**Background**

We sell toys online to parents of children aged 3 to 8. We want a rechargeable humanoid toy robot that walks, glides over the floor, talks, lights its eyes and answers a hand waved in front of it. Most returns of such toys come from broken limbs and from batteries that are flat on arrival. It will be sold at a low price, so cost matters in every choice.

**Goals**

- It steps visibly, with at least 15 mm between the feet at full stride, and its body stays within 3° of upright.
- It also glides without stepping, at 0.15 m/s or more, and can be steered.
- A child can pose head, arms and thumbs by hand, and they stay put.
- It runs for an hour of mixed play and recharges within 3.5 hours.
- It still switches on after six months in a warehouse.

**Constraints**

- Volume: 100,000 a year.
- Size: at most 300 mm high, 180 mm wide with the arms down, and 110 mm deep.
- Mass: at most 450 g.
- Use: indoors, on hard, smooth floors.
- Charging: our USB lead gives 5 V and ends in a 3.5 × 1.35 mm round plug.
- Remote: our handset sends infrared at 38 kHz.
- Safety: ASTM F963 for ages 3 to 8. Hands and feet take a pull of 67 N for 10 s, and the head a twist of 0.45 N·m.
- Rough play: 12 N across the end of an arm, and a shove of 25 N at the sole from the front or the side, held or short, do no harm.

The designer's answer:

### What a step has to do

The robot must stride, glide and stay upright on a toy's budget. I plan for 400 g, or 3.9 N. About 170 g of that sits in shins and feet, which puts the centre of mass near 113 mm.

| Choice | Option | Result |
|---|---|---|
| Walking | Feet that lift | At least four position-controlled drives, and a fall at each bad step |
| | Stiff legs swinging at the hip | A 15 mm stride tilts each sole 2.9°. With 51.5 mm between wheels and toe roller, the rear foot's wheels rise 2.6 mm and lose their drive |
| | **Thigh and parallel link, wheels in the feet** | Soles stay flat; two plain motors do everything |
| Motors | In the torso | Drive must pass hip and knee, and the centre of mass rises about 15 mm |
| | **One in each foot** | Only two wires pass each leg's joints |
| Legs | Free at the hips | Both can swing the same way, and the torso sags |
| | **Joined by a rocker** | One goes back as the other goes forward |

### Legs that keep the body level

Hip and knee lie 55.5 mm apart. A swing of ±10° moves each foot 55.5 × sin 10° = 9.6 mm, so the stride is 19 mm. The link hangs 11.2 mm behind the thigh's axis. Four running fits of 0.12 mm allow 4 × 0.12 / 11.2 = 2.5° of pitch.

That short lever costs force. A 25 N push at the sole, 88.7 mm below the knee, puts 25 × 88.7 / 11.2 = 198 N in the link. Its acetal I-beam is 9 mm deep and runs 5.5 mm ahead of its eyes; bending and tension add up to about 20 MPa at mid-length, and to an estimated 27 MPa where it turns in to the upper eye. The link axle stands 11.3 mm out of the pelvis to the link's middle. At 4 mm thick it sees 198 × 11.3 / 6.3 = 355 MPa, so it is hardened bolt steel. The hip axle is 6 mm in the pelvis, with 5 mm journals.

The rocker's balls ride in sockets in the thighs, and the ends of its slots stop the stride. Two springs of 5.2 N/mm press on its tail, 8.6 mm from the pivot. Referred to the hips they give 365 N·mm/rad, about three times what the upper body's weight takes away.

### Torque at the wheels

A 130-size motor lies lengthwise in each foot. An 8:24 crown stage and three of 10:26 give 52.7:1. At 9,000 rpm the 20 mm wheels turn at 171 rpm, which is 0.18 m/s.

- **Needed per foot:** about 0.4 N against the springs at full stride, 0.2 N to accelerate and 0.1 N to roll. At 10 mm radius that is 7 mN·m.
- **Available:** 0.4 mN·m × 52.7 × 0.85⁴ = 11 mN·m running, and about 30 near stall.

Stall would push 3 N a foot, more than tyres under 2 N can grip, so they slip first. A resettable fuse covers wheels that are held. The controller takes 0.2 s to reach speed: that shifts the load 113 × 0.9 / 9.81 = 10 mm back, short of the axle 15 mm behind the leg's middle.

The three gears between pinion and output gear run on 1.5 mm steel shafts, captive in blind bores. Acetal and nylon alternate, so no gear meets its own material.

### Joints that a child turns

Rubber pads squeezed by 0.7 mm hold neck and shoulders; O-rings hold lifts, elbows and thumbs. An arm of 25 g needs about 12 mN·m at the shoulder, against an estimated 60. Neck, lifts, elbows and thumbs have moulded stops. The shoulder swing has none: no wires enter the arm, so it turns right round, spread a little to pass the head, and has no stop to force.

12 N at the fingertips, 99 mm from the lift axis, is 1.2 N·m. Two lugs share it at 8.5 mm radius, 70 N each over 2.1 × 4.2 mm, or 8 MPa in shear. The standard's 67 N across a hand, 72 mm from that axis, makes 4.8 N·m and 32 MPa, beyond the 25 or so that ABS bears in shear. Lugs, stops and shoulder hub must be enlarged for it.

### Pieces for 100,000 a year

This volume pays for hardened moulds. Shells split on one plane, with 1.6 mm walls and 1.5° of draft, and openings lie on the seams where possible.

| Pieces | Material | Process |
|---|---|---|
| Shells, hands, trim, thumbs, button, baffle, wheels, gearboxes | ABS | Injection moulding |
| Visor, sensor windows | PC | Injection moulding |
| Shoulder hubs, rocker, links, toe rollers, pinions, second and output gears | Acetal | Injection moulding |
| Crown and third gears | PA6 | Injection moulding |
| Tyres | TPE | Injection moulding |
| Wheel and hip axles | C10C steel | Cold heading; hip axle also drilled and tapped |
| Link axle | 23MnB4 steel | Cold heading, hardening |
| Rocker springs | Spring steel | Coiling |
| Friction pads, cell pad | Rubber, foam | Die cutting |
| Three boards | FR4 | Etched and assembled |

### Power, senses and wires

A protected 600 mAh lithium polymer cell lies low in the torso. Motors at 0.25 A each and eyes at 0.03 A empty it in 600 / 530 = 1.1 h. With the speaker at its full 0.5 W as well it lasts 54 minutes at most. Charging at 250 mA takes 2.4 h plus the taper.

Two infrared emitters flank a 38 kHz receiver, which also hears the handset. Black tubes and the chest band's dark collar keep stray light from crossing between the windows. Motors, cell, speaker, jack, switch, connectors, screws and pins are bought.

Each motor's lead runs up the leg through notches on the seams, so it is laid in. The eyes' pair passes through the hollow neck. Only the gesture harness crosses the torso's seam, with a loop for opening.

### Building and opening it

1. Build the gearboxes, pressing gears and wheels to their stops.
2. Lay thigh, link and roller on the pins in each outer shin, add the drive, then close the leg.
3. Close the pelvis on axles, rocker and springs, and hang the legs.
4. Build arms and head, and fit the gesture board in the front torso.
5. Fit speaker, cell and main board in the open rear torso, lay legs, head and arms in it, plug in the leads, the cell last, and close the front with five screws.

Those five screws give access to the torso's two boards again, and the main board's two screws to the cell behind it. A hole in each thigh pad lets the hip's screw out, so a leg can be unplugged and changed too.

### Check against the brief

| Target | Verdict |
|---|---|
| Size | Met standing: about 269 × 156 × 94 mm, against 300 × 180 × 110 |
| 450 g | Estimated at 400 g; to be weighed |
| Stride 15 mm | Met: 19 mm |
| Upright within 3° | 2.5° from play; moulding spread adds to it, to be tested |
| 0.15 m/s | 0.18 m/s by calculation at 3.7 V; to be tested on a nearly empty cell |
| Steering | Each foot has its own drive, but its two wheels share an axle and scrub, and uneven drive spreads the legs against the springs; turning force to be worked out, then tested |
| Poses hold | To be tested; friction is an estimate |
| One hour | To be tested: 1.1 h driving silently, at most 54 minutes with the speaker at full power; a shortfall needs a larger cell |
| Charge in 3.5 h | To be tested: 2.4 h plus taper |
| Six months' storage | 5 µA takes 22 mAh; the cell's own loss is to be tested |
| Plug and handset | Plug met: jack for 3.5 × 1.35 mm. Handset to be tested with the 38 kHz receiver |
| 67 N on hands and feet | Missed across a hand or foot; other pulls to be tested; along a hanging arm the shoulder hub sees about 16 MPa |
| 0.45 N·m on the head | To be tested; the neck's lug sees about 13 MPa, its stop ribs must still be worked out |
| 12 N on an arm | To be tested; the lift lugs see about 8 MPa |
| 25 N at the sole | Missed for a held sideways load; short shoves and loads from the front to be tested |
| Low cost | Not costed; tools and pieces must be priced |
| Talking, eyes, hand wave | Speaker and boards are drawn; function to be tested |
| Hard, smooth floors | Grip to be tested |
| Rest of ASTM F963 | Drops, sound and battery to be tested |

The inner thigh is the legs' weak spot. A sideways shove makes 25 × 144 = 3,600 N·mm at the hip, and the wall beside the link's upper opening reaches its lasting limit at an estimated 17 N. For the same reason the legs won't stay unharmed if the standard's 67 N is applied across a foot. The link needs that opening, so before release a steel plate inside each inner thigh must carry the load past it, and plate, hip axle, the thigh's hip bores and the knee must be sized for the 67 N too. So must the link and its axle: fore and aft at the sole, 67 N would bring them to about 72 and 950 MPa. The model doesn't have these changes yet: it lacks the plate, and its hip axle, hip bores, knee, link, link axle, lift lugs, lift stops and shoulder hubs aren't sized for that load. Small projecting pieces, such as thumbs and glued trim, need their own pull tests. With no encoders, moves are timed and will drift.

design.py (build123d, millimetres) builds the pieces and their assembly, and ends with product, the parts list, where each made piece names the folder of its shop programs. Its other words: bodies: what moves as one, the first standing still; joins: how the copies of a body hold; joints: a tree, each at 0 in the pose drawn; stops: copies that meet at the end of a range; loops: pins that close a linkage; couples: gears, screws, belts and cables; followers: pushed along until they touch; rolls: how it runs on the floor; springs: their two ends; cables: drawn only; order: each copy with the way it comes from, and how far; show: about six seconds of the product at work; along: threaded on before the wire is fixed; yearly: how many are made in a year; spec: the ratings, loads, sizes and flows of such a product; drives: what moves each axis; tools: tool points with their payload. Part 1 of 3:

FILE: design.py
"""Gesture-controlled humanoid toy robot, 270 mm high. It faces +y, and its right is +x."""
import math
from bisect import bisect
from functools import cache
from itertools import accumulate

from build123d import *


# ---------------------------------------------------------------- sizes
# Shells and their screws
WALL = 1.6
DRAFT = 1.5  # degrees, on skins
RIB_DRAFT = 0.6  # degrees, on bosses, ribs and bores
SHUT_DRAFT = 3  # degrees, on the edges of openings where cavity and core shut on each other
RIB, ROOT_R = 1.2, 0.6  # thickness of a rib; radius at the foot of ribs and posts that carry load
TRIM_GAP = 0.05  # under a trim piece
PLAY, PIN_PLAY = 0.2, 0.12  # of a moulded peg or journal and of a steel pin in its bore
PIN_ROOM = 0.7  # end room of an ISO 2338 pin between two blind bores, for the tolerance of its length
PRESS = 0.06  # a shaft is this much larger than a gear's bore, and half as much in ABS round a pin or wheel axle; its knurl or grooves bite deeper
FRICTION_PAD, PAD_SQUEEZE = (5, 3, 3), 0.7  # rubber friction pads of neck and shoulders, each in a pocket
O_RING, THUMB_RING, O_RING_ROOM = (5, 1.5), (2, 1), 1.2  # friction rings of lifts and elbows, and of thumbs, squeezed by a fifth
AXLE_POINT, LEG_POINT = 0.25, 0.6  # chamfers of the wheels' axles and of the two that the legs hang on
SCREW_D, SCREW_L = 2.3, 8
PILOT_D, CLEAR_D, BOSS_D = 1.8, 2.5, 4.8
WELL_D, WELL_FLOOR, TUBE_D = 4.8, 1.6, 7.2
SPIGOT = 0.8  # a boss enters the other half so far
SLOT_RUN = 0.2  # a slotted socket lets its boss lie so far to either side
PEG_D = 2.4
GATE_ROOM = 0.5  # a gate lies this far from the next piece at least, for its vestige

# Head. Rows: height, half width, depth in front, depth behind
HEAD_ROWS = [(218.6, 7, 9.5, 7), (221, 11.5, 13.3, 11.3), (226, 16, 17.6, 16.8), (232, 19, 21.3, 21.3), (239, 21.2, 23.6, 23.6), (246, 22, 24.4, 24),
             (253, 21, 23, 22.5), (257.8, 18.6, 20.2, 19.6), (262.4, 14.6, 15.6, 15.2), (265.6, 9.8, 10.4, 10.2), (267, 5.4, 5.8, 5.7),
             (267.5, 2.4, 2.6, 2.6)]
HEAD_TOP, CROWN_PEG_D = HEAD_ROWS[-1][0], 4
BROW_Z, BROW_PROUD, CREST_PROUD = (232, 253), 0.9, 0.45
CREST, CHIN, SMILE = [(11.2, BROW_Z[1] - 1), (14.4, 272)], [(6.6, 219.6), (9.4, BROW_Z[0] + 1)], [(0, 225.2, 8), (6.6, 228.8)]
VISOR_Z, VISOR_HALF, VISOR_BACK = (236, 247.4), (18.2, 19.8), 9
VISOR_LAND_Y, VISOR_LAND_W = 11.6, 1.2  # at each end of the visor the shell stops on a land, not in a feather edge
EAR_Z, EAR_D, EAR_X, EAR_CAP_D = 240, 15, 26.7, 9.6
HEAD_SCREWS = [(0, 259), (10.5, 226.5), (-10.5, 226.5)]
CROWN = [(0, 19.4), (6, 15), (9.6, 1), (8.2, -8), (5, -16), (0, -15.2)]
EYE_Z, EYE_Y, EYE_POST_X, EYE_LED_X, EYE_BOARD = 241.7, 8.4, 11.5, 7.6, (30, 11)
NECK_Z, NECK_D, NECK_RANGE = 218, 11, 30
NECK_FOOT, NECK_FLANGE, NECK_FLANGE_H, NECK_LUG_R, NECK_LUG_W = 212.9, 14.4, 3.2, 10.6, 6

# Torso. Rows: height, half width, depth in front, depth behind
CHEST_ROWS = [(165, 26.4, 22.6, 20.2), (171, 29, 25.6, 21.5), (182.5, 32.6, 28.4, 23.3), (190, 35.2, 29, 24), (200, 35, 27.8, 23.8),
              (209, 33.4, 24.8, 22),
              (215, 31, 21, 18.8), (219, 27.5, 15, 13.5), (220.7, 22, 8, 7)]
WAIST_ROWS = [(134, 25.7, 17.8, 16), (153, 25.7, 20.6, 18.4), (170, 25.7, 21.2, 18.8)]
BELLY_ROWS = [(159, 9, 21.6), (161, 13, 23.4), (165, 16, 25.2), (169, 18, 26), (177, 18, 26.2)]
FLOOR_Z, BELT_PROUD = 153.2, 1.3
BAND_T, BAND_BACK, WINDOW_Z, WINDOW_PITCH, WINDOW_D = 1.3, 11, 183, 10.2, 8
BAND = [(0, 188.6), (11.5, 189.2, 14), (21, 195.5, 6), (32.2, 182.8, 2), (27.4, 169.6, 3), (17, 178, 8), (8, 173.8, 12), (0, 173.8)]
WINDOW_FLANGE, COLLAR_R = (8.8, 1.1), 5.1  # diameter and thickness; the band's dark collar round the windows
BUTTON_Z, BUTTON_D = 199.7, 11
SWITCH_H, SWITCH_TRAVEL, BUTTON_GAP = 5, 0.25, 0.35  # 6 x 6 x 5 tact switch, and the free play of the button over it
JACK_Z, JACK_D = 168.8, 4.8
JACK_BODY, JACK_LUG_R = (6.2, 5.6), 2.2  # diameter and height; circle of its three lugs
GRILLE = [(196.2, 15.4), (190.5, 20.8), (184.8, 15.4)]  # height and length of each slot
GRILLE_H, GRILLE_SLIT, GRILLE_Y = 2.8, 1.4, 24  # its bevelled mouth, the slit behind it, and the skin's depth there
SPINE = [(12.4, 165.9), (9.2, 181.6)]  # the raised panel under the grille
TORSO_SCREWS = [(21, 214.6), (-21, 214.6), (29.6, 186.7), (-29.6, 186.7), (0, 155.5)]
BOARD_T = 1.2
SEAT_Y, SENSOR_Y = 24.1, 15.4  # seat of the windows, back of the gesture board
SENSOR_SCREWS = [(13, 194), (-13, 194), (8, 172.2), (-8, 172.2)]  # beside the button and beside the jack
SENSOR_BOARD, SENSOR_SOCKET = (34, 164, 205), 9  # width, bottom, top; its socket over the windows
MAIN_Y, MAIN_Z, MAIN_SCREW_X = -0.2, 190, 19.3  # back of the main board, and its screws
MAIN_BOARD = (48, 168, 207.5)  # width, bottom, top
MAIN_SOCKETS = {"right motor": (-15, -17.5), "left motor": (15, -17.5), "eyes": (1.1, 13.6), "speaker": (12, 13.6), "gesture": (0, -4.4),
                "cell": (0, -16.8)}  # on the board
# Plugs and sockets: ways, pitch, width beyond the outer pins, depth, height, height when mated
PAIR_PLUG, EYE_PLUG, HARNESS_PLUG = ((ways, 1.25, 3, 3.7, 4.7, 5.7) for ways in (2, 3, 7))  # Molex PicoBlade
CELL_PLUG = (3, 2, 4, 5, 6.6, 8.6)  # JST PH
SPEAKER_D, SPEAKER_T, SPEAKER_Y = 28, 4.5, -19.6
CELL, CELL_Z, CELL_Y = (43, 6, 25), 173, -8.2  # a 602540 pouch with its protection board folded on its right end

# Arm
SHOULDER, SHOULDER_TILT = (30.3, 0, 206.4), 18.5
POD_ROWS = [(0.2, 12.4, 12.8), (4, 13.3, 14.4), (13, 13.9, 15.2), (19, 13.3, 14.6), (23.2, 10.8, 12.4), (25.6, 7, 9), (26.6, 3, 5)]  # along the swing axis, half height, half depth
LIFT_AT, ARM_SPREAD, LIFT_RANGE = (2.8, 14.5), 15, (-4, 80)  # below and along the swing axis; degrees from plumb as it stands, and from there
POD_RIM, POD_RIM_PROUD, POD_PANEL_PROUD = 2.6, 0.45, 0.9  # the raised frame round each pod's panel
HUB_D, HUB_FLANGE, HUB_COLLAR, HUB_KEY = 9, 12, 14.4, (9.4, 16)  # the key is measured along the pod's seam and across it
DRUM_D, DRUM_HALF = 21.4, 5.8
LIFT_LUG_R, LIFT_LUG, LIFT_STOP = (7.5, 9.6), 28, 55  # inner and outer radius; degrees that a lug and a stop span
UPPER_ARM, ELBOW_D, ELBOW_HALF, ELBOW_FACE = 31, 15, 3.5, 11
UPPER_ROWS = [(-24, 10.2, 10.4), (-20, 10.8, 11), (-14.5, 11.1, 11.2), (-13.3, 10.4, 10.5)]
ELBOW_RANGE, ELBOW_BEND = 80, 6
FOREARM, CUFF_H, WRIST_SCREW_Z = 28, 7.7, -23.4
FOREARM_ROWS = [(-FOREARM, 9.8, 10), (-20, 10, 10.2), (-8, 10.5, 10.4), (6.8, 10.2, 10.2)]
BLISTER = (8.6, -19.4, 7.4, 3.7)  # on the forearm: its middle, half length and radius
CUFF_ROWS = [(0, 10.9), (-3.6, 11.6), (-4.8, 11.4), (-CUFF_H, 9.8)]
CUFF_SEAM = 0.5  # the forearm's seam runs on over the cuff
TANG_W, TANG_T = 8.2, 3.4
# Rows: height, inside, widest line, outside, half width
PALM_ROWS = [(-52, 3, 6.8, 11.8, 10.8), (-46.5, -0.4, 4.3, 12.8, 11), (-43, -5.2, 2.7, 12.9, 11), (-39, -6.6, 1.2, 12.4, 11), (-36, -5.6, 0, 11.4, 10.7)]
PALM_EDGES = (1.2, 2.6)  # radii, inside and outside
FINGER_D, FINGER_PITCH, FINGER_LINE = 5.4, 4.9, [(7, -50.5), (5.2, -57.8), (-0.3, -63), (-12, -65.2)]  # the fingers are round
KNUCKLE_D, KNUCKLE_HALF = 3.8, 11  # the studs on both sides of the knuckles
THUMB_LINE = [(-7.6, -8.8), (-6, -13.8), (0.6, -18.2), (2.2, -15.4), (-1.8, -10)]
THUMB_SLEEVE, THUMB_KNUCKLE = [(-5.8, -4.6), (0.4, -6.6), (-1.3, -11.6), (-7.9, -9.6)], (-4.6, -11.6)
THUMB_AT, THUMB_T, THUMB_RANGE = (-2.4, 5.6, -40.6), 4.4, 40
THUMB_HEAD, THUMB_RING_SEAT = 3, 0.75  # radius; depth of the recess for its friction ring
THUMB_PIN_D, THUMB_PIN_L, THUMB_PIN_Y = 2, 10, 0.4  # the pin's end lies sunk in the side of the palm

# Pelvis and legs; x of a leg's pieces is measured from its seam
LEG_X, HIP_Z, KNEE_Z, LINK_Y, STRIDE = 28.3, 146.5, 91, -11.2, 10
PELVIS_ROWS = [(126, -2, 8, 15), (128, -8, 13, 16.4), (133, -12.5, 16.5, 17), (141, -15, 18.3, 17), (152.6, -16, 18.5, 17)]  # height, rear, front, half width
PELVIS_LIP, PELVIS_LIP_D = (12.2, 131.4), 5.6  # the lip that flares out at each lower front corner
PELVIS_SCREWS = [(10.4, 146.4), (-8, 139.1)]
WAIST_NECK, LEDGE_Z = (14.3, 8), (FLOOR_Z + 0.2, FLOOR_Z + WALL)  # half width and depth, and the ledge of the torso round it
HIP_D, HIP_END, LINK_END = 5, 33, 31  # steel axles of hips and links
HIP_BARREL, LINK_BARREL = (6, 16), (4, 24)  # their thick middles: diameter, and the shoulders that the pelvis closes on
SLEEVE_X, HIP_GRIP = 10.6, 4.6  # inner end of their sleeves in the pelvis; length of the hip axle's knurls
HIP_THREAD, HIP_SCREW_L, HIP_TAPPED, HIP_DRILL = 2.5, 5, 6, (2.05, 8)  # M2.5
LINK_HALF = 2.8
LINK_BAR = (1, 10)  # its rear and front edges, ahead of its eyes
ROCKER_Z, ROCKER_PIVOT, ROCKER_T, ROCKER_HALF, ROCKER_BALL, ROCKER_ARM = 133, 4, 3.8, 4.4, 6, 19.6
DECK_Z = ROCKER_Z + 2.7  # underside of the deck that carries the rocker's upper bearing
SPRING_X, SPRING_Y, SPRING_D, SPRING_WIRE, SPRING_PRELOAD = (2.2, 12.2), 8.6, 4.6, 0.7, 1.4
# A motor's lead rises from thigh to torso through a notch in each seam. Across the gap beside the pelvis it would have to be threaded
LEAD_X, LEAD_Y, LEAD_NOTCH = 22.4, 3.9, 3
LEAD_CLIPS = (127.6, 139.4)  # heights of the slit ribs that keep it clear of link and axle
# Rows: height, rear, front, outward, inward
THIGH_ROWS = [(90.3, -11, 17.3, 13.2, 13.3), (94.5, -12, 18.6, 16, 15.4), (101, -12.5, 18.5, 16.3, 15.4), (115, -14, 18, 15.3, 14.7),
              (128, -14.5, 17, 13.4, 13.8),
              (140, -13.5, 14, 10.4, 12.5), (147, -11.5, 10.3, 7.6, 11.6), (150.2, -8.5, 7, 5, 11.2), (151.5, -5.5, 4, 3, 11)]
THIGH_SCREW, PAD_PEGS = (9.4, 131.4), [(0, 134), (0, 117.6)]  # the screw lies beside the pelvis
PAD_ROWS = [(114.7, 4.4, 17.8), (123, 6.6, 16.8), (134, 7.6, 14.8), (143, 7, 12.6), (150.2, 5.6, 11)]  # height, half width, outward
PAD_RIBS = (131.4, 133.8, 136.2)
KNEE_D, KNEE_HALF, TONGUE_HALF, TONGUE_FOOT, PIN_D = 20, 17.4, 8.2, 83, 3
KNEE_PIN, LINK_PIN, ROLLER_PIN = (28, 14.05), (16, 8.05), (20, 15.6)  # length, and the floor of its bore in the outer shin
TONGUE = [(-9.2, 107), (-13.2, 97), (-7.4, 96.4), (-7.4, TONGUE_FOOT, 6.5), (14, TONGUE_FOOT, 3), (14, 107)]
SHIN_ROWS = [(35.5, -26.5, 5.5, 16, 15.8), (38, -29.3, 7.2, 17.3, 17.3), (46, -31.5, 10, 18, 18.6), (55, -31, 11.7, 17.8, 18.6),
             (62, -28.8, 13, 17.2, 17.9),
             (69, -25, 14.4, 16.6, 17.3), (77.5, -18, 16.4, 15.9, 16.6), (84, -12.5, 18.2, 15.4, 16.1), (86, -10, 17.6, 14.6, 15.2)]
FOOT_ROWS = [(2.3, -43, 44.5, 21), (4.5, -44.5, 46.3, 22.7), (8, -45, 47, 23.2), (15, -44.3, 45.3, 22.7), (21, -43.2, 42.6, 21.6),
             (26, -41.7, 38.5, 19.4),
             (30, -39.6, 33, 15.6), (32.6, -36.5, 26.5, 10.6), (33.8, -32.5, 19, 5)]
ANKLE, ANKLE_D, ANKLE_HALF, ANKLE_FLARE, SKIRT_PROUD = (-20.5, 32.5), 18, 22.6, 5, 1  # the flare is in degrees
TOE_SKIRT = [(0.6, 2.7), (52, 2.7), (52, 18.4), (30, 21.2, 30), (8, 22, 11), (0.6, 8, 8)]
HEEL_SKIRT = [(-22, 2.7), (-22, 9, 6), (-28.5, 20.4, 8), (-50, 21), (-50, 2.7)]
KNEE_BOX, KNEE_BOX_HALF = [(-16.6, 94.4, 1.2), (-19.6, 86, 20), (-17.6, 72), (-3, 72), (-3, 94.4)], 12
KNEE_BOX_BEVEL = 1.2
INSTEP_ROWS = [(24, -30.4, 9.4, 10.8), (49, -30.4, 9.4, 10.8)]
SHIN_SCREWS = [(40.8, 13), (-38.6, 11.6), (5.2, 47.5), (-23.4, 61), (-12.2, 83)]
CALF = [(-13.4, 73.5, 0.8), (-19, 69, 1), (-15.5, 60, 9), (-16, 52.5, 3), (-25.5, 48.5, 1.2), (-25.5, 45, 1.2), (-9.5, 44, 7), (-5, 37.4, 0.8),
        (2, 38.2, 1.5), (-2.4, 57, 30)]
CALF_T, GILLS = 1.4, [(-13, 51.4, 5), (-14.6, 49.2, 7.6), (-16.5, 47.4, 5)]  # start and length of each gill
CALF_PEGS = [(-11, 63), (-5, 46.5)]

# Foot drive: an 8:24 crown stage and three of 10:26, in all 52.7:1
MODULE, SHIFT, BACKLASH = 0.5, 0.35, 0.08
GEAR_FLOAT = 0.05  # the shafts stand this much closer, as the gears float apart on them
MOTOR_TEETH, CROWN_TEETH, PINION_TEETH, WHEEL_TEETH = 8, 24, 10, 26
WHEEL_D, WHEEL_W, WHEEL_X, RIM_D, AXLE_D, SHAFT_D = 20, 5.5, 12.4, 16, 2, 1.5
AXLE, CROWN_AT, SECOND_ANGLE = (-15, WHEEL_D / 2), (-7.5, 17), 149
SECOND_FACE, THIRD_FACE, OUTPUT_FACE = (-1, 1.5), (2.2, 4.7), (5.3, 7.8)  # where each wheel's teeth lie, from the case's seam
AXLE_COLLAR, WHEEL_BORE = (3.2, 0.8), 4.5  # diameter and width of the output gear's stop; depth of a wheel's blind bore
MOTOR_Y, MOTOR_L, MOTOR_D, MOTOR_FLATS, MOTOR_SHAFT, MOTOR_EDGE = CROWN_AT[0] + 14, 25, 20, 15, 9.5, 0.5  # 130-size motor
THRUST_RING, THRUST_GAP = (3.3, 5, 0.5), 80  # bore, diameter and height of the case's rings that the gears bear on; degrees left open beside the output gear
SLEEVE_D, GATE_D, GATE_R = (3.2, 3.8), 0.7, 1.2  # a gear's sleeve at lid and case; its gate, which lies this far from the axis and turns free inside the ring
GATE_WELL, GATE_WELL_R = (2, 0.5), 4  # diameter and depth of the pocket that sinks the output gear's gate, and how far it lies from the axis
GEAR_ROOM, CASE_WALL = (4.7, 8.5), 1.4  # to the left and right of the case's seam
SHAFT_L, SHAFT_SEAT, SHAFT_CAP = 18, 2.3, 1  # a gear shaft's length, the depth of its bore in the case, and the plastic that closes each bore
SHAFT_FLOORS = (SHAFT_L + PIN_ROOM - GEAR_ROOM[1] - SHAFT_SEAT, GEAR_ROOM[1] + SHAFT_SEAT)  # of the bores in lid and case, from the seam
CASE_SCREWS, CASE_PEGS, CASE_SEAT = [(-27, 7.2), (0.3, 26.2)], [(-29, 22), (18, 17)], 12.6
ROLLER_Y, ROLLER_D, ROLLER_W = 36.5, 10, 10.6

# ---------------------------------------------------------------- forms that the mouldings share
# A half shell leaves its mould toward one side. A place on its seam is (a, z), a being x or y, and h is the height over the seam.
FRONT, REAR, OUT, IN, UP = Vector(0, 1, 0), Vector(0, -1, 0), Vector(1, 0, 0), Vector(-1, 0, 0), Vector(0, 0, 1)


def tan(degrees):
    return math.tan(math.radians(degrees))


def polar(radius, degrees, centre=(0, 0)):
    return centre[0] + radius * math.cos(math.radians(degrees)), centre[1] + radius * math.sin(math.radians(degrees))


def bearing(a, b):
    return math.degrees(math.atan2(b[1] - a[1], b[0] - a[0]))


def spot(side, at, h=0.0):
    """The point h over the place on the seam."""
    if side.Z:
        return Vector(*at, 0) + side * h
    return (Vector(at[0], 0, at[1]) if side.Y else Vector(0, *at)) + side * h


def both_ways(half):
    """An outline that is symmetric about a = 0, from its right half."""
    return half + [(-p[0], *p[1:]) for p in half[::-1] if p[0]]


def rectangle(a0, a1, z0, z1, r=0):
    return [(a0, z0, r), (a1, z0, r), (a1, z1, r), (a0, z1, r)]


def outline(corners):
    """A closed wire through (point, corner radius)."""
    ends = []
    for (before, _), (p, r), (after, _) in zip(corners[-1:] + corners, corners, corners[1:] + corners[:1]):
        u, v = (before - p).normalized(), (after - p).normalized()
        half = math.radians(u.get_angle(v)) / 2
        ends.append((p + u * (r / math.tan(half)), p + (u + v).normalized() * (r / math.sin(half) - r),
                     p + v * (r / math.tan(half))) if r else (p, None, p))
    edges = []
    for (a, middle, b), following in zip(ends, ends[1:] + ends[:1]):
        edges += [Edge.make_three_point_arc(a, middle, b)] if middle is not None else []
        edges += [Edge.make_line(b, following[0])] if (b - following[0]).length > 1e-6 else []
    return Wire(edges)


def slab(side, corners, start, end, draft=RIB_DRAFT, grow=0.0, true_at=None):
    """A prism on (a, z, corner radius) that narrows from the height start to the height end. The outline, grown by grow, is true at start or at true_at."""
    plane = Plane(spot(side, (0, 0), start), z_dir=side * math.copysign(1, end - start))
    flat = [(Vector(*tuple(plane.to_local_coords(spot(side, c[:2], start)))[:2]), c[2] if len(c) > 2 else 0) for c in corners]
    if sum(p.cross(q).Z for (p, _), (q, _) in zip(flat, flat[1:] + flat[:1])) < 0:
        flat.reverse()
    grow += 0 if true_at is None else abs(true_at - start) * tan(draft)
    normals = [(q - p).normalized().cross(UP) for (p, _), (q, _) in zip(flat, flat[1:] + flat[:1])]
    flat = [(p + (m + n) * (grow / (1 + m.dot(n))), r and max(r + math.copysign(1, m.cross(n).Z) * grow, 0.4))
            for (p, r), m, n in zip(flat, normals[-1:] + normals, normals)]
    face, way = Face(outline(flat)), UP * abs(end - start)
    return (Solid.extrude_taper(face, way, draft) if draft else Solid.extrude(face, way)).moved(plane.location)


def rib(side, corners, top, root=32):
    """A rib that stands from the wall down to the height top, where its outline is true."""
    return slab(side, corners, root, top, true_at=top)


def opening(side, corners, end):
    """A notch that rises from the seam to the height end. It is true halfway up, and its edges lean for the mould's shut-off."""
    return slab(side, corners, -1, end, SHUT_DRAFT, true_at=end / 2)


def wrapped(circles):
    """The outline of a belt round circles (a, z, radius) that are listed anticlockwise."""
    normals = [polar(1, math.degrees(math.atan2(q[1] - p[1], q[0] - p[0]) - math.acos((p[2] - q[2]) / math.dist(p[:2], q[:2]))))
               for p, q in zip(circles, circles[1:] + circles[:1])]
    return [(*(c[i] + c[2] * (m[i] + n[i]) / (1 + m[0] * n[0] + m[1] * n[1]) for i in (0, 1)), c[2])
            for c, m, n in zip(circles, normals[-1:] + normals, normals)]


def post(side, at, d, start, end, draft=RIB_DRAFT):
    """A round boss or hole of diameter d at the height start, which widens toward the height end."""
    plane = Plane(spot(side, at, start), x_dir=spot(side, polar(1, 73)), z_dir=side * math.copysign(1, end - start))
    length = abs(end - start)
    return Solid.make_cone(d / 2, d / 2 + length * tan(draft), length, plane) if draft else Solid.make_cylinder(d / 2, length, plane)


def turned(side, at, profile, toward=None):
    """A body of revolution about the place, from (radius, height, corner radius)."""
    way = toward or spot(side, polar(1, 73))
    face = Face(outline([(spot(side, at, p[1]) + way * p[0], p[2] if len(p) > 2 else 0) for p in profile]))
    return Solid.revolve(face, 360, Axis(spot(side, at), side))


def read(table, column, value):
    """The row of a rising table at that value."""
    k = min(max(bisect(table, value, key=lambda row: row[column]), 1), len(table) - 1)
    a, b = table[k - 1], table[k]
    return [p + (q - p) * (value - a[column]) / (b[column] - a[column]) for p, q in zip(a, b)]


def faired(rows, steps=40):
    """Many rows, on curves that pass through the given ones and never overshoot them."""
    spans = [math.hypot(b[0] - a[0], max(abs(q - p) for p, q in zip(a[1:], b[1:]))) for a, b in zip(rows, rows[1:])]
    rates = [[(q - p) / s for p, q in zip(a, b)] for a, b, s in zip(rows, rows[1:], spans)]
    slopes = [rates[0], *([2 * p * q / (p + q) if p * q > 0 else 0 for p, q in zip(a, b)] for a, b in zip(rates, rates[1:])), rates[-1]]
    return [[(1 + 2 * t) * (1 - t) ** 2 * a + t * (1 - t) ** 2 * s * p + t * t * (3 - 2 * t) * b + t * t * (t - 1) * s * q
             for a, b, p, q in zip(rows[k], rows[k + 1], slopes[k], slopes[k + 1])]
            for k, s in enumerate(spans) for t in (i / steps for i in range(steps))] + [list(rows[-1])]


def stations(table, count):
    """Rows at even steps along the table's outline."""
    run = accumulate((math.hypot(b[0] - a[0], max(abs(q - p) for p, q in zip(a[1:], b[1:]))) for a, b in zip(table, table[1:])), initial=0)
    table = [[s, *row] for s, row in zip(run, table)]
    return [read(table, 0, table[-1][0] * k / (count - 1))[1:] for k in range(count)]


def inset_rows(table, inset):
    """The rows (z, a0, a1, h) that lie inset inside the table's; a negative inset lies outside."""
    z0, z1, sign, out = table[0][0], table[-1][0], math.copysign(1, inset), []
    for row in table:
        z = z0 + inset + (row[0] - z0) * (z1 - z0 - 2 * inset) / (z1 - z0)
        near = [(read(table, 0, min(max(z + inset * math.sin(k / 10), z0), z1)), inset * math.cos(k / 10)) for k in range(-15, 16)]
        out.append([z, *(way * sign * min(sign * (way * r[i] - step) for r, step in near) for i, way in ((1, -1), (2, 1), (3, 1)))])
    return out


def quarter(rim, crest, fullness):
    """Control points (a, h) of a quarter section from the seam to the crest. Fullness 2 is an ellipse, 5 nearly square."""
    k = (8 * 2 ** (-1 / fullness) - 4) / 3
    corner = rim[0] + math.copysign(min((crest[1] - rim[1]) * tan(DRAFT), abs(crest[0] - rim[0]) / 3), crest[0] - rim[0])
    return [rim, (rim[0] + (corner - rim[0]) * k, rim[1] + (crest[1] - rim[1]) * k), (crest[0] + (corner - crest[0]) * k, crest[1]), crest]


def hull(side, rows, fullness, inset=0.0):
    """Half of a smooth body through rows (z, a0, a1, h), with drafted ends. An inset one is the room inside, and reaches past the seam."""
    table = faired(rows)
    table = inset_rows(table, inset) if inset else table
    low, high, base, wires = table[0][0], table[-1][0], -0.3 if inset > 0 else 0, []
    fullness = fullness if isinstance(fullness, tuple) else (fullness, fullness)
    for z, a0, a1, h in stations(table, max(2 * len(rows), 8)):
        lean = tan(DRAFT) * (low + high - 2 * z) / (high - low)
        crest = ((a0 + a1) / 2, h)
        sides = quarter((a0, base), crest, fullness[0]), quarter((a1, base), crest, fullness[1])[::-1]
        wires.append(Wire([Edge.make_bezier(*(spot(side, (a, z + lean * v), v) for a, v in points)) for points in sides]))
    skin = Shell.make_loft(wires)
    rails = [e for e in skin.edges() if all(abs((e @ t).dot(side) - base) < 1e-4 for t in (0, 0.5, 1))]
    chords = [Edge.make_line(w @ 0, w @ 1) for w in (wires[0], wires[-1])]
    caps = [Face(Wire([*w.edges(), chord])) for w, chord in zip((wires[0], wires[-1]), chords)]
    return Solid(Shell([*skin.faces(), *caps, Face(Wire([*rails, *chords]))])).fix()


def ring(z, x0, x_mid, x1, half, fullness, lean=0.0):
    """A closed level section from x0 to x1, which is widest at x_mid and rises from there by lean."""
    quarters = [quarter((y, 0), (0, abs(x - x_mid)), fullness) for x, y in ((x1, -half), (x1, half), (x0, half), (x0, -half))]
    return Wire([Edge.make_bezier(*((x_mid + way * h, y, z + lean * h) for y, h in points[::turn]))
                 for points, way, turn in zip(quarters, (1, 1, -1, -1), (1, -1, 1, -1))])


def centred(rows, side):
    """Rows (z, half width, front, rear) of a front or rear half, as a hull takes them."""
    return [(r[0], -r[1], r[1], r[2 if side == FRONT else -1]) for r in rows]


def sided(rows, side):
    """Rows (z, rear, front, outward, inward) of an outer or inner half, as a hull takes them."""
    return [(*r[:3], r[3 if side == OUT else -1]) for r in rows]


def upper(shape, side, base=0.0):
    """What lies on that side of the seam."""
    return shape.split(Plane(side * base, z_dir=side))


def screw_tubes(side, places, reach, meet=0.0):
    """Inside the half that takes the screws' heads."""
    return [post(side, at, TUBE_D, meet, reach) for at in places]


def screw_wells(side, places, reach, meet=0.0, socket=SPIGOT):
    """The well for the head, the clearance hole, and the socket that centres the other half's boss."""
    floor = meet + socket + WELL_FLOOR
    seat = [((BOSS_D + PLAY) / 2, meet - 1), ((BOSS_D + PLAY) / 2, meet + socket),
            (CLEAR_D / 2, meet + socket)] if socket else [(CLEAR_D / 2, meet - 1)]
    return [turned(side, at, [(0, meet - 1), *seat, (CLEAR_D / 2, floor), (WELL_D / 2, floor), (WELL_D / 2 + (reach - floor) * tan(RIB_DRAFT), reach),
                              (0, reach)]) for at in places]


def slotted_well(side, at, reach, datum):
    """A screw's well whose socket and clearance hole are slots that point at the datum. They take up what two long halves shrink apart."""
    way = bearing(at, datum)
    slot = lambda r: [(*polar(across, way + 90, polar(along, way, at)), r) for along, across, _ in rectangle(-r - SLOT_RUN, r + SLOT_RUN, -r, r)]
    return [slab(side, slot((BOSS_D + PLAY) / 2), -1, SPIGOT, 0), slab(side, slot(CLEAR_D / 2), 0, SPIGOT + WELL_FLOOR + 1, 0),
            post(side, at, WELL_D, SPIGOT + WELL_FLOOR, reach)]


def screw_bosses(side, places, reach, tip=-SPIGOT):
    return [post(side, at, BOSS_D, tip, reach) for at in places]


def pilots(side, places, depths, tip=-SPIGOT):
    """Pilot holes with a lead-in, cored down to the given heights."""
    r = PILOT_D / 2
    return [turned(side, at, [(0, tip - 1), (r + 0.3, tip - 1), (r + 0.3, tip), (r, tip + 0.4), (r - (depth - tip) * tan(0.55), depth), (0, depth)])
            for at, depth in zip(places, depths)]


def spigots(side, places):
    """The ends of the bosses, past the seam."""
    return [post(side, at, BOSS_D, -SPIGOT, 0) for at in places]


def pin_bore(side, at, d, start, end):
    """A blind bore for a pin or peg: a lead-in, and a straight seat of 2.6 at most."""
    way, r = math.copysign(1, end - start), d / 2
    taper = [(r + 0.08, start + 0.3 * way), (r, end - 2.6 * way)] if abs(end - start) > 3 else [(r, start + 0.3 * way)]
    return turned(side, at, [(0, start - way), (r + 0.3, start - way), (r + 0.3, start), *taper, (r, end), (0, end)])


def lead_in(side, at, d, mouth, way, size=0.4):
    """The chamfer of a bore that runs from the height mouth along way, 1 or -1."""
    r = d / 2
    return turned(side, at, [(0, mouth - way), (r + size, mouth - way), (r + size, mouth), (r - 0.1, mouth + way * (size + 0.1)),
                             (0, mouth + way * (size + 0.1))])


def peg(side, at, d, root, tip):
    """A peg with a lead-in."""
    way = math.copysign(1, tip - root)
    return turned(side, at, [(0, root), (d / 2, root), (d / 2, tip - 0.3 * way), (d / 2 - 0.3, tip), (0, tip)])


def depth_at(body, side, at):
    """How high a body's skin stands over the place."""
    return max(p.dot(side) for p, _ in body.find_intersection_points(Axis(spot(side, at), side)))


def trim_pegs(skin, side, places):
    """The pegs of a trim piece, which reach through the shell under it."""
    return [peg(side, at, PEG_D, depth_at(skin, side, at) + 0.8, depth_at(skin, side, at) - 2.8) for at in places]


def peg_holes(skin, side, places):
    return [post(side, at, PEG_D + PLAY, depth_at(skin, side, at) - 4, depth_at(skin, side, at) + 3, 0) for at in places]


def gate_flat(seat, high):
    """Cuts a flat on a flange that lies in a seat of that radius, so that its gate's vestige stays off the seat"""
    return slab(UP, rectangle(seat - GATE_ROOM, seat + 1, -seat, seat), -1, high, 0)


def boss_face(radius, height):
    """The profile of an ornamental end face: a rounded rim, a ring groove and a low dome."""
    return [(radius, height, 1.6), (0.58 * radius, height), (0.5 * radius, height - 0.8), (0.36 * radius, height - 0.8),
            (0.24 * radius, height - 0.1, 1.5), (0, height - 0.1)]


def one(*shapes):
    return shapes[0].fuse(*shapes[1:]).solid()


def eased(body, side, radius, *ways):
    """The body with the edges of its end faces toward those ways rounded, but for those that lie on or past the seam."""
    body = body.solid()
    ends = [f for f in body.faces().filter_by(GeomType.PLANE) if any(f.normal_at().dot(way) > 0.99 for way in ways)]
    return body.fillet(radius, [e for f in ends for e in f.edges() if (e @ 0.5).dot(side) > 0.01])


def round_root(side, radius=ROOT_R):
    """Rounds the corner in which what was last added meets the wall."""
    fillet([e for e in edges(Select.NEW) if (e @ 0.5).dot(side) > 0.01], radius)


# ---------------------------------------------------------------- head
@cache
def helmet(side, inset=0.0):
    return hull(side, centred(HEAD_ROWS, side), 2.1, inset)


@cache
def whole_helmet(inset):
    return one(helmet(FRONT, inset), helmet(FRONT, inset).mirror(Plane.XZ))


@cache
def head_skin(side):
    """The helmet with its brow band, crest, ears and neck, and in front its chin and smile."""
    brow = helmet(side, -BROW_PROUD) & slab(side, rectangle(-30, 30, *BROW_Z), 0, 30, 1)
    crest = helmet(side, -CREST_PROUD) & slab(side, both_ways(CREST), 0, 30, 1)
    r = EAR_D / 2
    ears = [upper(turned(way, (0, EAR_Z), [(0, 18), (r, 18), (r, EAR_X - 2.1), (r - 0.3, EAR_X - 1.9), (r - 0.3, EAR_X - 0.1, 1.3), (0, EAR_X + 0.2)],
                         -side), side) for way in (OUT, IN)]
    neck = turned(UP, (0, 0), [(0, NECK_FOOT - 0.15), (NECK_FLANGE / 2, NECK_FOOT + 0.1), (NECK_FLANGE / 2, NECK_FOOT + NECK_FLANGE_H),
                               (NECK_D / 2, NECK_FOOT + NECK_FLANGE_H + 0.1), (NECK_D / 2, NECK_Z + 0.05), (6.4, NECK_Z + 0.1), (6.4, 220),
                               (0, 220)], -side)
    extras = [upper(neck, side)]
    if side == FRONT:
        chin = helmet(side, -0.6) & slab(side, both_ways(CHIN), 4, 30, 1)
        extras.append(chin - slab(side, both_ways(SMILE), 30, 4, 0))
    return one(helmet(side), brow, crest, *ears, *extras)


def visor_block(gap=0.0, back=VISOR_BACK, wider=0.0):
    return slab(FRONT, both_ways([(half + wider, z, 1) for half, z in zip(VISOR_HALF, VISOR_Z)]), 30, back, grow=gap, true_at=18)


def visor_window():
    return one(visor_block(0.15, 4.8), visor_block(0.15, VISOR_LAND_Y, VISOR_LAND_W))


def visor_bar(grow=0.0, draft=0):
    """Its two ends lie behind the front shell and trap the visor"""
    return slab(FRONT, rectangle(-3.5, 3.5, VISOR_Z[0] - 1.8, VISOR_Z[1] + 1.8), 30, 15, draft, grow, 20)


def head_notches(side):
    """The bores on the seam: neck, ear caps with the grooves for their flanges, and the crown's peg."""
    r, crown = (EAR_CAP_D + PLAY) / 2, (CROWN_PEG_D + PLAY) / 2
    ear = [(0, 15.8), (r - 0.4, 16), (r - 0.4, EAR_X - 2.98), (r + 0.9, EAR_X - 2.93), (r + 0.9, EAR_X - 1.57), (r, EAR_X - 1.52), (r, EAR_X + 1),
           (0, EAR_X + 1.4)]
    return [turned(UP, (0, 0), [(0, NECK_FOOT - 0.7), (NECK_D / 2 - WALL, NECK_FOOT - 0.4), (NECK_D / 2 - WALL, 223), (0, 223)], -side),
            turned(UP, (0, 0), [(0, HEAD_TOP - 4), (crown, HEAD_TOP - 4), (crown, HEAD_TOP + 3), (0, HEAD_TOP + 3)], -side),
            *(turned(way, (0, EAR_Z), ear, -side) for way in (OUT, IN))]


EYE_POSTS = [(EYE_POST_X, EYE_Z), (-EYE_POST_X, EYE_Z)]


def make_head_front():
    with BuildPart() as part:
        add(head_skin(FRONT))
        with BuildPart(mode=Mode.SUBTRACT):
            add(helmet(FRONT, WALL))
            add(screw_bosses(FRONT, HEAD_SCREWS, 26), mode=Mode.SUBTRACT)
        add(spigots(FRONT, HEAD_SCREWS))
        add(pilots(FRONT, HEAD_SCREWS, (16, 10, 10)), mode=Mode.SUBTRACT)
        add(visor_window(), mode=Mode.SUBTRACT)
        add(head_notches(FRONT), mode=Mode.SUBTRACT)
    return part.part


def make_head_rear():
    with BuildPart() as part:
        add(head_skin(REAR))
        with BuildPart(mode=Mode.SUBTRACT):
            add(helmet(REAR, WALL))
            add(screw_tubes(REAR, HEAD_SCREWS, 26), mode=Mode.SUBTRACT)
            add([post(REAR, at, 3.2, -EYE_Y, 26, 1) for at in EYE_POSTS], mode=Mode.SUBTRACT)
        # Two posts carry the eye board and the visor
        add([post(REAR, at, 3.2, -EYE_Y, 0, 1) for at in EYE_POSTS])
        add([peg(FRONT, at, 2, EYE_Y, EYE_Y + 3) for at in EYE_POSTS])
        # The lug that ends the head's turn
        add(slab(REAR, rectangle(-NECK_LUG_W / 2, NECK_LUG_W / 2, NECK_FOOT + 0.6, NECK_FOOT + NECK_FLANGE_H - 0.3), 5, NECK_LUG_R))
        add(screw_wells(REAR, HEAD_SCREWS, 26), mode=Mode.SUBTRACT)
        add(head_notches(REAR), mode=Mode.SUBTRACT)
    return part.part


def make_visor():
    with BuildPart() as part:
        add(helmet(FRONT, -BROW_PROUD + 0.2) & visor_block())
        with BuildPart(mode=Mode.SUBTRACT):
            add(helmet(FRONT, WALL + 0.5))
            # Two legs sit on the rear shell's pegs and hold the eye board down
            add([post(FRONT, at, 4.4, EYE_Y + BOARD_T, 26) for at in EYE_POSTS], mode=Mode.SUBTRACT)
        add((helmet(FRONT, WALL + TRIM_GAP) & visor_bar()) - helmet(FRONT, WALL + 1.3))
        add([pin_bore(FRONT, at, 2 + PLAY, EYE_Y + BOARD_T, EYE_Y + BOARD_T + 2.8) for at in EYE_POSTS], mode=Mode.SUBTRACT)
    return part.part


def make_crown_patch():
    under = CREST_PROUD + TRIM_GAP
    with BuildPart() as part:
        add(whole_helmet(-under - 1.1) & slab(UP, both_ways([(*p, 0.8) for p in CROWN[:-1]] + CROWN[-1:]), 254, 273, 1))
        add(whole_helmet(-under), mode=Mode.SUBTRACT)
        add(peg(UP, (0, 0), CROWN_PEG_D, HEAD_TOP + 0.9, HEAD_TOP - 3.5))
        add(post(UP, (0, 0), 1.8, HEAD_TOP - 0.1, HEAD_TOP - 4.5), mode=Mode.SUBTRACT)
    return part.part


def make_ear_cap():
    r = EAR_CAP_D / 2
    with BuildPart() as part:
        with BuildSketch(Plane.XZ):
            with BuildLine():
                Polyline((0.8, 4.2), (0, 4.2), (0, 2.7), (0.8, 2.7), (r - 1.4, 1.8), (r - 1.3, 0), (r + 0.9, 0), (r + 0.9, 1.2), (r, 1.2), (r, 2.9))
                RadiusArc((r, 2.9), (0.8, 4.2), -9.6)
            make_face()
        revolve(axis=Axis.Z)
        add(gate_flat(r + 0.9 + PLAY / 2, 2), mode=Mode.SUBTRACT)
    return part.part


def make_eye_board():
    with BuildPart() as part:
        with BuildSketch():
            Rectangle(*EYE_BOARD)
            with Locations((EYE_POST_X, 0), (-EYE_POST_X, 0)):
                Circle(1.1, mode=Mode.SUBTRACT)
        extrude(amount=BOARD_T)
    return part.part


# ---------------------------------------------------------------- torso
SWING_AXIS = Vector(math.cos(math.radians(SHOULDER_TILT)), 0, math.sin(math.radians(SHOULDER_TILT)))


def by_shoulder(hand, along, above):
    """A place on the torso's seam, measured along the swing axis and square to it. hand is 1 on the right and -1 on the left."""
    return hand * (SHOULDER[0] + along * SWING_AXIS.X - above * SWING_AXIS.Z), SHOULDER[2] + along * SWING_AXIS.Z + above * SWING_AXIS.X


@cache
def chest_hull(side, inset=0.0):
    return hull(side, centred(CHEST_ROWS, side), 2.5 if side == FRONT else 2.8, inset)


@cache
def waist_hull(side, inset=0.0):
    return hull(side, centred(WAIST_ROWS, side), 2.4, inset)


@cache
def torso_form(side, inset=0.0):
    """Chest and waist, with the flats for the shoulders and the scoop for the neck."""
    flats = [slab(side, [by_shoulder(hand, along, above) for along, above in ((-0.15, -24), (14, -24), (14, 22), (-0.15, 22))], 32, -2, 1, inset, 0)
             for hand in (1, -1)]
    scoop = Solid.make_loft([Wire.make_polygon([spot(side, p, h)
                                                for p in both_ways([(half + 0.5 * inset, z - inset), (half + 11 + 0.5 * inset, z + 10 - inset)])])
                             for h, half, z in ((-2, 8.3, NECK_Z + 0.03), (11, 8.5, NECK_Z - 0.17), (32, 8.9, NECK_Z - 9))], ruled=True)
    belly = [hull(side, centred(BELLY_ROWS, REAR), 3, inset)] if side == FRONT else []
    return one(chest_hull(side, inset).cut(*flats, scoop), waist_hull(side, inset), *belly)


def hem(side):
    """What is cut away under the belt, which leaves the apron flap."""
    flap = [(12, FLOOR_Z, 0), (12, 142, 1), (7.3, 137.2, 1)] if side == FRONT else [(15.6, FLOOR_Z, 0), (9, 142.5, 1)]
    return slab(side, both_ways([(32, 128), (32, FLOOR_Z), *flap]), -1, 30, true_at=0)


def torso_notches(side):
    """The bores on the seam for the neck and the shoulder hubs, and in front the notches for the motors' leads."""
    hubs = [Solid.make_cylinder((HUB_D + PLAY) / 2, 4,
                                Plane(spot(side, by_shoulder(hand, -2.6, 0)), x_dir=-side, z_dir=(hand * SWING_AXIS.X, 0, SWING_AXIS.Z)))
                                for hand in (1, -1)]
    leads = [slab(side, rectangle(x - LEAD_NOTCH / 2, x + LEAD_NOTCH / 2, FLOOR_Z - 1, FLOOR_Z + 3), -2, LEAD_Y + LEAD_NOTCH / 2, 3, true_at=LEAD_Y)
             for x in (LEAD_X - 0.5, 0.5 - LEAD_X) if side == FRONT]
    return [Solid.make_cylinder((NECK_D + PLAY) / 2, 5, Plane((0, 0, NECK_Z - 3), x_dir=-side, z_dir=UP)), *hubs, *leads, hem(side)]


def torso_floor(side):
    """Ledges that take the neck of the pelvis, each stiffened by an upright rib"""
    half, depth = WAIST_NECK
    ledges = [rib(side, rectangle(hand * x0, hand * 30, *LEDGE_Z), h) for hand in (1, -1) for x0, h in ((half + 0.2, -1), (9.5, depth + 0.1))]
    return ledges + [rib(side, rectangle(hand * (half + 3), hand * (half + 3 + RIB), FLOOR_Z + 1, 159.4), -1) for hand in (1, -1)]


def belt(side):
    top = [(30, 161.7), (22, 161.4, 8), (12, 156.6, 20), (0, 156)] if side == FRONT else [(30, 161.7), (22, 161.4, 8), (13, 157.7, 10)]
    under = [(18, FLOOR_Z + 0.3, 10)] if side == FRONT else [(17, 140), (17, FLOOR_Z + 0.8)]  # it rises over the thighs
    return waist_hull(side, -BELT_PROUD) & slab(side, both_ways([*under, (23.5, FLOOR_Z + 2.2, 10), (30, FLOOR_Z + 2.4), *top]), 0, 30, 1)


WINDOWS = [(k * WINDOW_PITCH, WINDOW_Z) for k in (-1, 0, 1)]
MAIN_SCREWS = [(hand * MAIN_SCREW_X, MAIN_Z) for hand in (1, -1)]
BAND_PEGS = [(20.5, 185), (-20.5, 185)]
SENSOR_FACE = SENSOR_Y + BOARD_T
NECK_PAD_Z, HUB_PAD = NECK_FOOT + NECK_FLANGE_H / 2, -2.1 - FRICTION_PAD[1] / 2  # middle of each friction pad


def pad_seat(flange):
    return flange / 2 + FRICTION_PAD[2] - PAD_SQUEEZE


def pad_pocket(side, place, flange):
    """Four walls that take a friction pad's drag, and the rib that it lies on. Beside the rib the rubber has room to bulge.
    place(u, v) gives the place on the seam that lies u along the rubbing and v toward the shell from the pad's middle"""
    length, width, top = FRICTION_PAD[0] / 2 + 0.1, FRICTION_PAD[1] / 2 + 0.1, flange / 2 + 0.4
    corners = lambda u, v0, v1: [place(*p[:2]) for p in rectangle(-u, u, v0, v1)]
    walls = rib(side, corners(length + RIB, -width - RIB, width + 2), top) - slab(side, corners(length, -width, width), top - 1, 33, true_at=top)
    return [walls, rib(side, corners(length - RIB, -width - 0.5, width + 1), pad_seat(flange))]


def round_windows(radius):
    """The outline of a slot that runs round all three windows."""
    return rectangle(-WINDOW_PITCH - radius, WINDOW_PITCH + radius, WINDOW_Z - radius, WINDOW_Z + radius, radius - 0.1)


def make_torso_front():
    with BuildPart() as part:
        add(torso_form(FRONT))
        add(belt(FRONT))
        add(chest_hull(FRONT, -0.6) & post(FRONT, (0, BUTTON_Z), BUTTON_D + 2.6, 20, 32, 0))  # bezel
        with BuildPart(mode=Mode.SUBTRACT):
            add(torso_form(FRONT, WALL))
            add(screw_bosses(FRONT, TORSO_SCREWS, 32), mode=Mode.SUBTRACT)
            add(torso_floor(FRONT), mode=Mode.SUBTRACT)
            # Seat of the baffle, guide of the button, sleeve of the jack, posts of the gesture board, pocket of the neck's pad
            add(rib(FRONT, round_windows(COLLAR_R + 1.4), SEAT_Y), mode=Mode.SUBTRACT)
            add(post(FRONT, (0, BUTTON_Z), BUTTON_D + 2.8, SEAT_Y - 0.4, 32), mode=Mode.SUBTRACT)
            add(post(FRONT, (0, JACK_Z), JACK_BODY[0] + 2.6, SENSOR_FACE + JACK_BODY[1] - 2, 32), mode=Mode.SUBTRACT)
            add(screw_bosses(FRONT, SENSOR_SCREWS, 32, SENSOR_FACE), mode=Mode.SUBTRACT)
            add(pad_pocket(FRONT, lambda u, v: (u, NECK_PAD_Z + v), NECK_FLANGE), mode=Mode.SUBTRACT)
        add(torso_notches(FRONT), mode=Mode.SUBTRACT)
        add(spigots(FRONT, TORSO_SCREWS))
        add(pilots(FRONT, TORSO_SCREWS, (13, 13, 13, 13, 17)), mode=Mode.SUBTRACT)
        add(pilots(FRONT, SENSOR_SCREWS, (25, 25, 24, 24), SENSOR_FACE), mode=Mode.SUBTRACT)
        add([slab(FRONT, round_windows(COLLAR_R + PLAY / 2), 32, SEAT_Y - 1, true_at=SEAT_Y),
             slab(FRONT, round_windows(COLLAR_R + 1.25), SEAT_Y - 2, SEAT_Y, true_at=SEAT_Y)], mode=Mode.SUBTRACT)
        add([post(FRONT, (0, BUTTON_Z), BUTTON_D + PLAY, 32, 20), post(FRONT, (0, JACK_Z), JACK_D - 0.1, 32, 20)], mode=Mode.SUBTRACT)
        # The jack's shoulder bears on this seat when its plug is pulled
        add(pin_bore(FRONT, (0, JACK_Z), JACK_BODY[0] + PLAY, SENSOR_FACE + JACK_BODY[1] - 2, SENSOR_FACE + JACK_BODY[1] + 0.05), mode=Mode.SUBTRACT)
        add(peg_holes(chest_hull(FRONT), FRONT, BAND_PEGS), mode=Mode.SUBTRACT)
    return part.part

def make_torso_rear():
    speaker, (width, _, height) = (0, GRILLE[1][0]), CELL
    low, high = CELL_Z - height / 2 - 0.3, CELL_Z + height / 2 + 0.3
    turn = math.radians(NECK_RANGE)
    neck_stop = NECK_LUG_R * math.sin(turn) + NECK_LUG_W / 2 * math.cos(turn)
    with BuildPart() as part:
        add(torso_form(REAR))
        add(belt(REAR))
        add(chest_hull(REAR, -0.7) & slab(REAR, both_ways(SPINE), 10, 30, 1))
        with BuildPart(mode=Mode.SUBTRACT):
            add(torso_form(REAR, WALL))
            # The posts of the main board and the ribs under the cell stand on rounded feet
            for hand in (1, -1):
                for support in (post(REAR, (hand * MAIN_SCREW_X, MAIN_Z), BOSS_D, -MAIN_Y, 32),
                                post(REAR, (hand * MAIN_SCREW_X, MAIN_BOARD[2] - 2), 2.2, -MAIN_Y, 32),
                                rib(REAR, rectangle(hand * 16.4, hand * (16.4 + RIB), low - 0.4, high + 0.4), -CELL_Y)):
                    add(support, mode=Mode.SUBTRACT)
                    round_root(REAR)
            add(screw_tubes(REAR, TORSO_SCREWS, 32), mode=Mode.SUBTRACT)
            add(torso_floor(REAR), mode=Mode.SUBTRACT)
            # Speaker ring, stops of the cell and of the neck, pockets of the shoulders' pads
            r, seat = SPEAKER_D / 2 + 0.1, -SPEAKER_Y
            add(turned(REAR, speaker, [(r - 1.2, 30), (r - 1, seat), (r, seat), (r + 0.05, seat - 3), (r + 1.2, seat - 3), (r + 1.4, 30)]),
                mode=Mode.SUBTRACT)
            for hand in (1, -1):
                add([rib(REAR, rectangle(hand * 15.9, hand * 18.1, *span), -CELL_Y - 5) for span in ((low - 1.4, low - 0.1), (high + 0.1, high + 3))],
                    mode=Mode.SUBTRACT)
                add(rib(REAR, rectangle(hand * (width / 2 + 0.35), hand * 30, CELL_Z - 0.4, CELL_Z - 0.4 + RIB), -MAIN_Y), mode=Mode.SUBTRACT)
                add(rib(REAR, rectangle(hand * (neck_stop + 0.02), hand * (neck_stop + WALL), NECK_FOOT - 0.6, 220), 5.5), mode=Mode.SUBTRACT)
                add(pad_pocket(REAR, lambda u, v: by_shoulder(hand, HUB_PAD + v, u), HUB_FLANGE), mode=Mode.SUBTRACT)
        add(torso_notches(REAR), mode=Mode.SUBTRACT)
        add(screw_tubes(REAR, TORSO_SCREWS[-1:], 17.4))
        add(screw_wells(REAR, TORSO_SCREWS, 32), mode=Mode.SUBTRACT)
        add(pilots(REAR, MAIN_SCREWS, (18, 18), -MAIN_Y), mode=Mode.SUBTRACT)
        for z, length in GRILLE:
            mouth = rectangle(-length / 2, length / 2, z - GRILLE_H / 2, z + GRILLE_H / 2, 1.3)
            add(slab(REAR, mouth, 20, GRILLE_Y + 1, grow=(GRILLE_SLIT - GRILLE_H) / 2), mode=Mode.SUBTRACT)
            add(slab(REAR, mouth, GRILLE_Y + 1, GRILLE_Y - 1.3, 35, true_at=GRILLE_Y), mode=Mode.SUBTRACT)
    return part.part


def make_chest_band():
    with BuildPart() as part:
        add(chest_hull(FRONT, -BAND_T) & slab(FRONT, both_ways(BAND[1:-1]), BAND_BACK, 34, 1))
        add(chest_hull(FRONT, -TRIM_GAP), mode=Mode.SUBTRACT)
        # Its collar reaches through the white shell to the baffle, so that only dark plastic lies between the windows
        add(chest_hull(FRONT, -BAND_T / 2) & slab(FRONT, round_windows(COLLAR_R), 32, SEAT_Y, true_at=SEAT_Y))
        add(trim_pegs(chest_hull(FRONT), FRONT, BAND_PEGS))
        add([post(FRONT, at, WINDOW_D, SEAT_Y - 1, 34) for at in WINDOWS], mode=Mode.SUBTRACT)
        add([post(FRONT, at, WINDOW_D - 0.2, 26, 34, 9) for at in WINDOWS], mode=Mode.SUBTRACT)
    return part.part


def make_sensor_window():
    r, flange, thick = WINDOW_D / 2 - 0.05, WINDOW_FLANGE[0] / 2, WINDOW_FLANGE[1]
    with BuildPart() as part:
        with BuildSketch(Plane.XZ):
            with BuildLine():
                Polyline((0.8, 5.2), (0, 5.2), (0, 4), (0.8, 4), (r - 1.3, 3.5), (r - 1.2, 0), (flange, 0), (flange, thick), (r, thick),
                         (r - 0.05, 4.5))
                RadiusArc((r - 0.05, 4.5), (0.8, 5.2), -12)
            make_face()
        revolve(axis=Axis.Z)
        add(gate_flat(flange + PLAY / 2, 2), mode=Mode.SUBTRACT)
    return part.part


BAFFLE_H = SEAT_Y - SENSOR_FACE
BAFFLE_SEAT = BAFFLE_H - WINDOW_FLANGE[1]


def make_sensor_baffle():
    """Three black tubes run from the board to the band's collar. Each window's flange lies in a seat of its own"""
    bore, ledge, seat = 4.3, 3.7, (WINDOW_FLANGE[0] + PLAY) / 2
    tube = [(0, -1), (bore, -1), (bore - 0.07, BAFFLE_SEAT - 1), (ledge, BAFFLE_SEAT - 1), (ledge, BAFFLE_SEAT), (seat, BAFFLE_SEAT),
            (seat + 0.04, BAFFLE_H + 1), (0, BAFFLE_H + 1)]
    with BuildPart() as part:
        with BuildSketch():
            SlotCenterToCenter(2 * WINDOW_PITCH, 12.4)
        extrude(amount=BAFFLE_H, taper=RIB_DRAFT)
        add([turned(UP, (x, 0), tube) for x, _ in WINDOWS], mode=Mode.SUBTRACT)
    return part.part


BUTTON_FLANGE = SEAT_Y - 0.4 - SENSOR_FACE - SWITCH_H - BUTTON_GAP  # over the tip of its stem


def make_power_button():
    r, flange = BUTTON_D / 2, BUTTON_FLANGE
    with BuildPart() as part:
        with BuildSketch(Plane.XZ):
            with BuildLine():
                Polyline((1, flange + 5.2), (0, flange + 5.2), (0, 0), (1.2, 0), (1.3, flange + 3.7), (r - 1.4, flange + 3.4),
                         (r - 1.3, flange - 1.2), (r + 1, flange - 1.2), (r + 1, flange), (r, flange), (r - 0.1, flange + 4.6))
                RadiusArc((r - 0.1, flange + 4.6), (1, flange + 5.2), -24)
            make_face()
        revolve(axis=Axis.Z)
    return part.part


def make_gesture_board():
    """Its origin lies behind the middle window, and its x points to the robot's left."""
    width, low, high = SENSOR_BOARD
    with BuildPart() as part:
        with BuildSketch():
            Polygon(*((x, z - WINDOW_Z) for x, z in both_ways([(5, low), (width / 2, low + 11), (width / 2, high - 7), (6, high)])), align=None)
            with Locations(*((x, z - WINDOW_Z) for x, z in SENSOR_SCREWS)):
                Circle(CLEAR_D / 2, mode=Mode.SUBTRACT)
        extrude(amount=BOARD_T)
    return part.part


def make_main_board():
    """Its origin lies between its screws. Its upper corners are cut back beside the shoulder hubs."""
    width, low, high = MAIN_BOARD
    with BuildPart() as part:
        with BuildSketch():
            Polygon(*((x, z - MAIN_Z) for x, z in both_ways([(width / 2, low), (width / 2, high - 7), (width / 2 - 2, high)])), align=None)
            with GridLocations(2 * MAIN_SCREW_X, 1, 2, 1):
                Circle(CLEAR_D / 2, mode=Mode.SUBTRACT)
        extrude(amount=BOARD_T)
    return part.part


def make_friction_pad():
    with BuildPart() as part:
        Box(*FRICTION_PAD, align=(Align.CENTER, Align.CENTER, Align.MIN))
    return part.part


FOAM = (30, 10, 3)  # the main board squeezes it by a third


def make_cell_pad():
    with BuildPart() as part:
        Box(*FOAM, align=(Align.CENTER, Align.CENTER, Align.MIN))
    return part.part


# ---------------------------------------------------------------- arms
# A pod's z lies along the swing axis and its x points down. The upper arm's origin is the lift axis, the forearm's and the hand's the elbow.
POD_PEGS = [(-9.8, 3.5), (9.8, 3.5)]


def hub_bore(reach):
    return post(UP, (0, 0), 3.6, 4, -reach)


def hub_key(side, start, end, grow=0.0):
    """Half of the key. Its flats stand all but square to the pod's seam, so that torque doesn't prise the halves apart."""
    return slab(side, rectangle(-HUB_KEY[0] / 2, HUB_KEY[0] / 2, start, end), -grow, HUB_KEY[1] / 2 + grow, SHUT_DRAFT, grow, 0)


def make_shoulder_hub():
    """A spool that turns in the torso, with a drum for the friction pad and a flat key for the pod"""
    r, flange, collar, reach = HUB_D / 2, HUB_FLANGE / 2, HUB_COLLAR / 2, math.hypot(*HUB_KEY) / 2 + 0.2
    with BuildPart() as part:
        add([hub_key(side, -1, 4) for side in (FRONT, REAR)])
        add(turned(UP, (0, 0), [(0, -0.15), (reach, 0.15), (reach, 2.5), (0, 2.8)]), mode=Mode.INTERSECT)
        with BuildSketch(Plane.XZ):
            Polygon((0, -5.35), (flange, -5.1), (flange, -2), (r, -1.85), (r, 1.95), (collar, 2.1), (collar, 3.1), (0, 3.35), align=None)
        revolve(axis=Axis.Z)
        add(hub_bore(6), mode=Mode.SUBTRACT)
    return part.part


@cache
def pod_hull(side, inset=0.0):
    return hull(side, centred(POD_ROWS, REAR), 3, inset)


def pod_notches(side):
    """The slot in which the arm lifts, and the seat of the hub's key."""
    arch = slab(UP, [(-6.6, -7, 6), (22, -7), (22, 7), (-6.6, 7, 6)], 32, 0, 0)
    return [opening(side, rectangle(-8, 20, 7.2, 30), DRUM_HALF + 0.25) & arch, hub_key(side, -1, 2.8, PLAY / 2)]


def pod_panel(side):
    """The raised panel, on the lower frame that runs round it."""
    low = 5.4 if side == FRONT else 7.4
    corners = [(-18, 4.8), (low, 7.4, 3.5), (low, 19.2, 4.5), (-9, 21.6, 8), (-18, 20.8)]
    return [pod_hull(side, -proud) & slab(side, corners, 0, 20, 1, grow) for proud, grow in ((POD_RIM_PROUD, POD_RIM), (POD_PANEL_PROUD, 0))]


def sector(start, end, centre=(0, 0)):
    """A block on the circle of the lift's lugs, between two angles."""
    return [polar(LIFT_LUG_R[k], degrees, centre) for k, degrees in ((0, start), (1, start), (1, end), (0, end))]


def lift_stops(side):
    """Two ribs in each half of the pod end the lift"""
    low, high = (180 + ARM_SPREAD - SHOULDER_TILT + end + way * (LIFT_LUG / 2 + 0.2) for end, way in zip(LIFT_RANGE, (-1, 1)))
    return [rib(side, sector(start, start + LIFT_STOP, LIFT_AT), DRUM_HALF + 0.3, 20) for start in (low - LIFT_STOP, high)]


def lift_lug(side):
    """On each face of the drum, it meets the pod's stops"""
    return slab(side, sector(90 - LIFT_LUG / 2, 90 + LIFT_LUG / 2), DRUM_HALF - 1, DRUM_HALF + 1.8, true_at=DRUM_HALF)
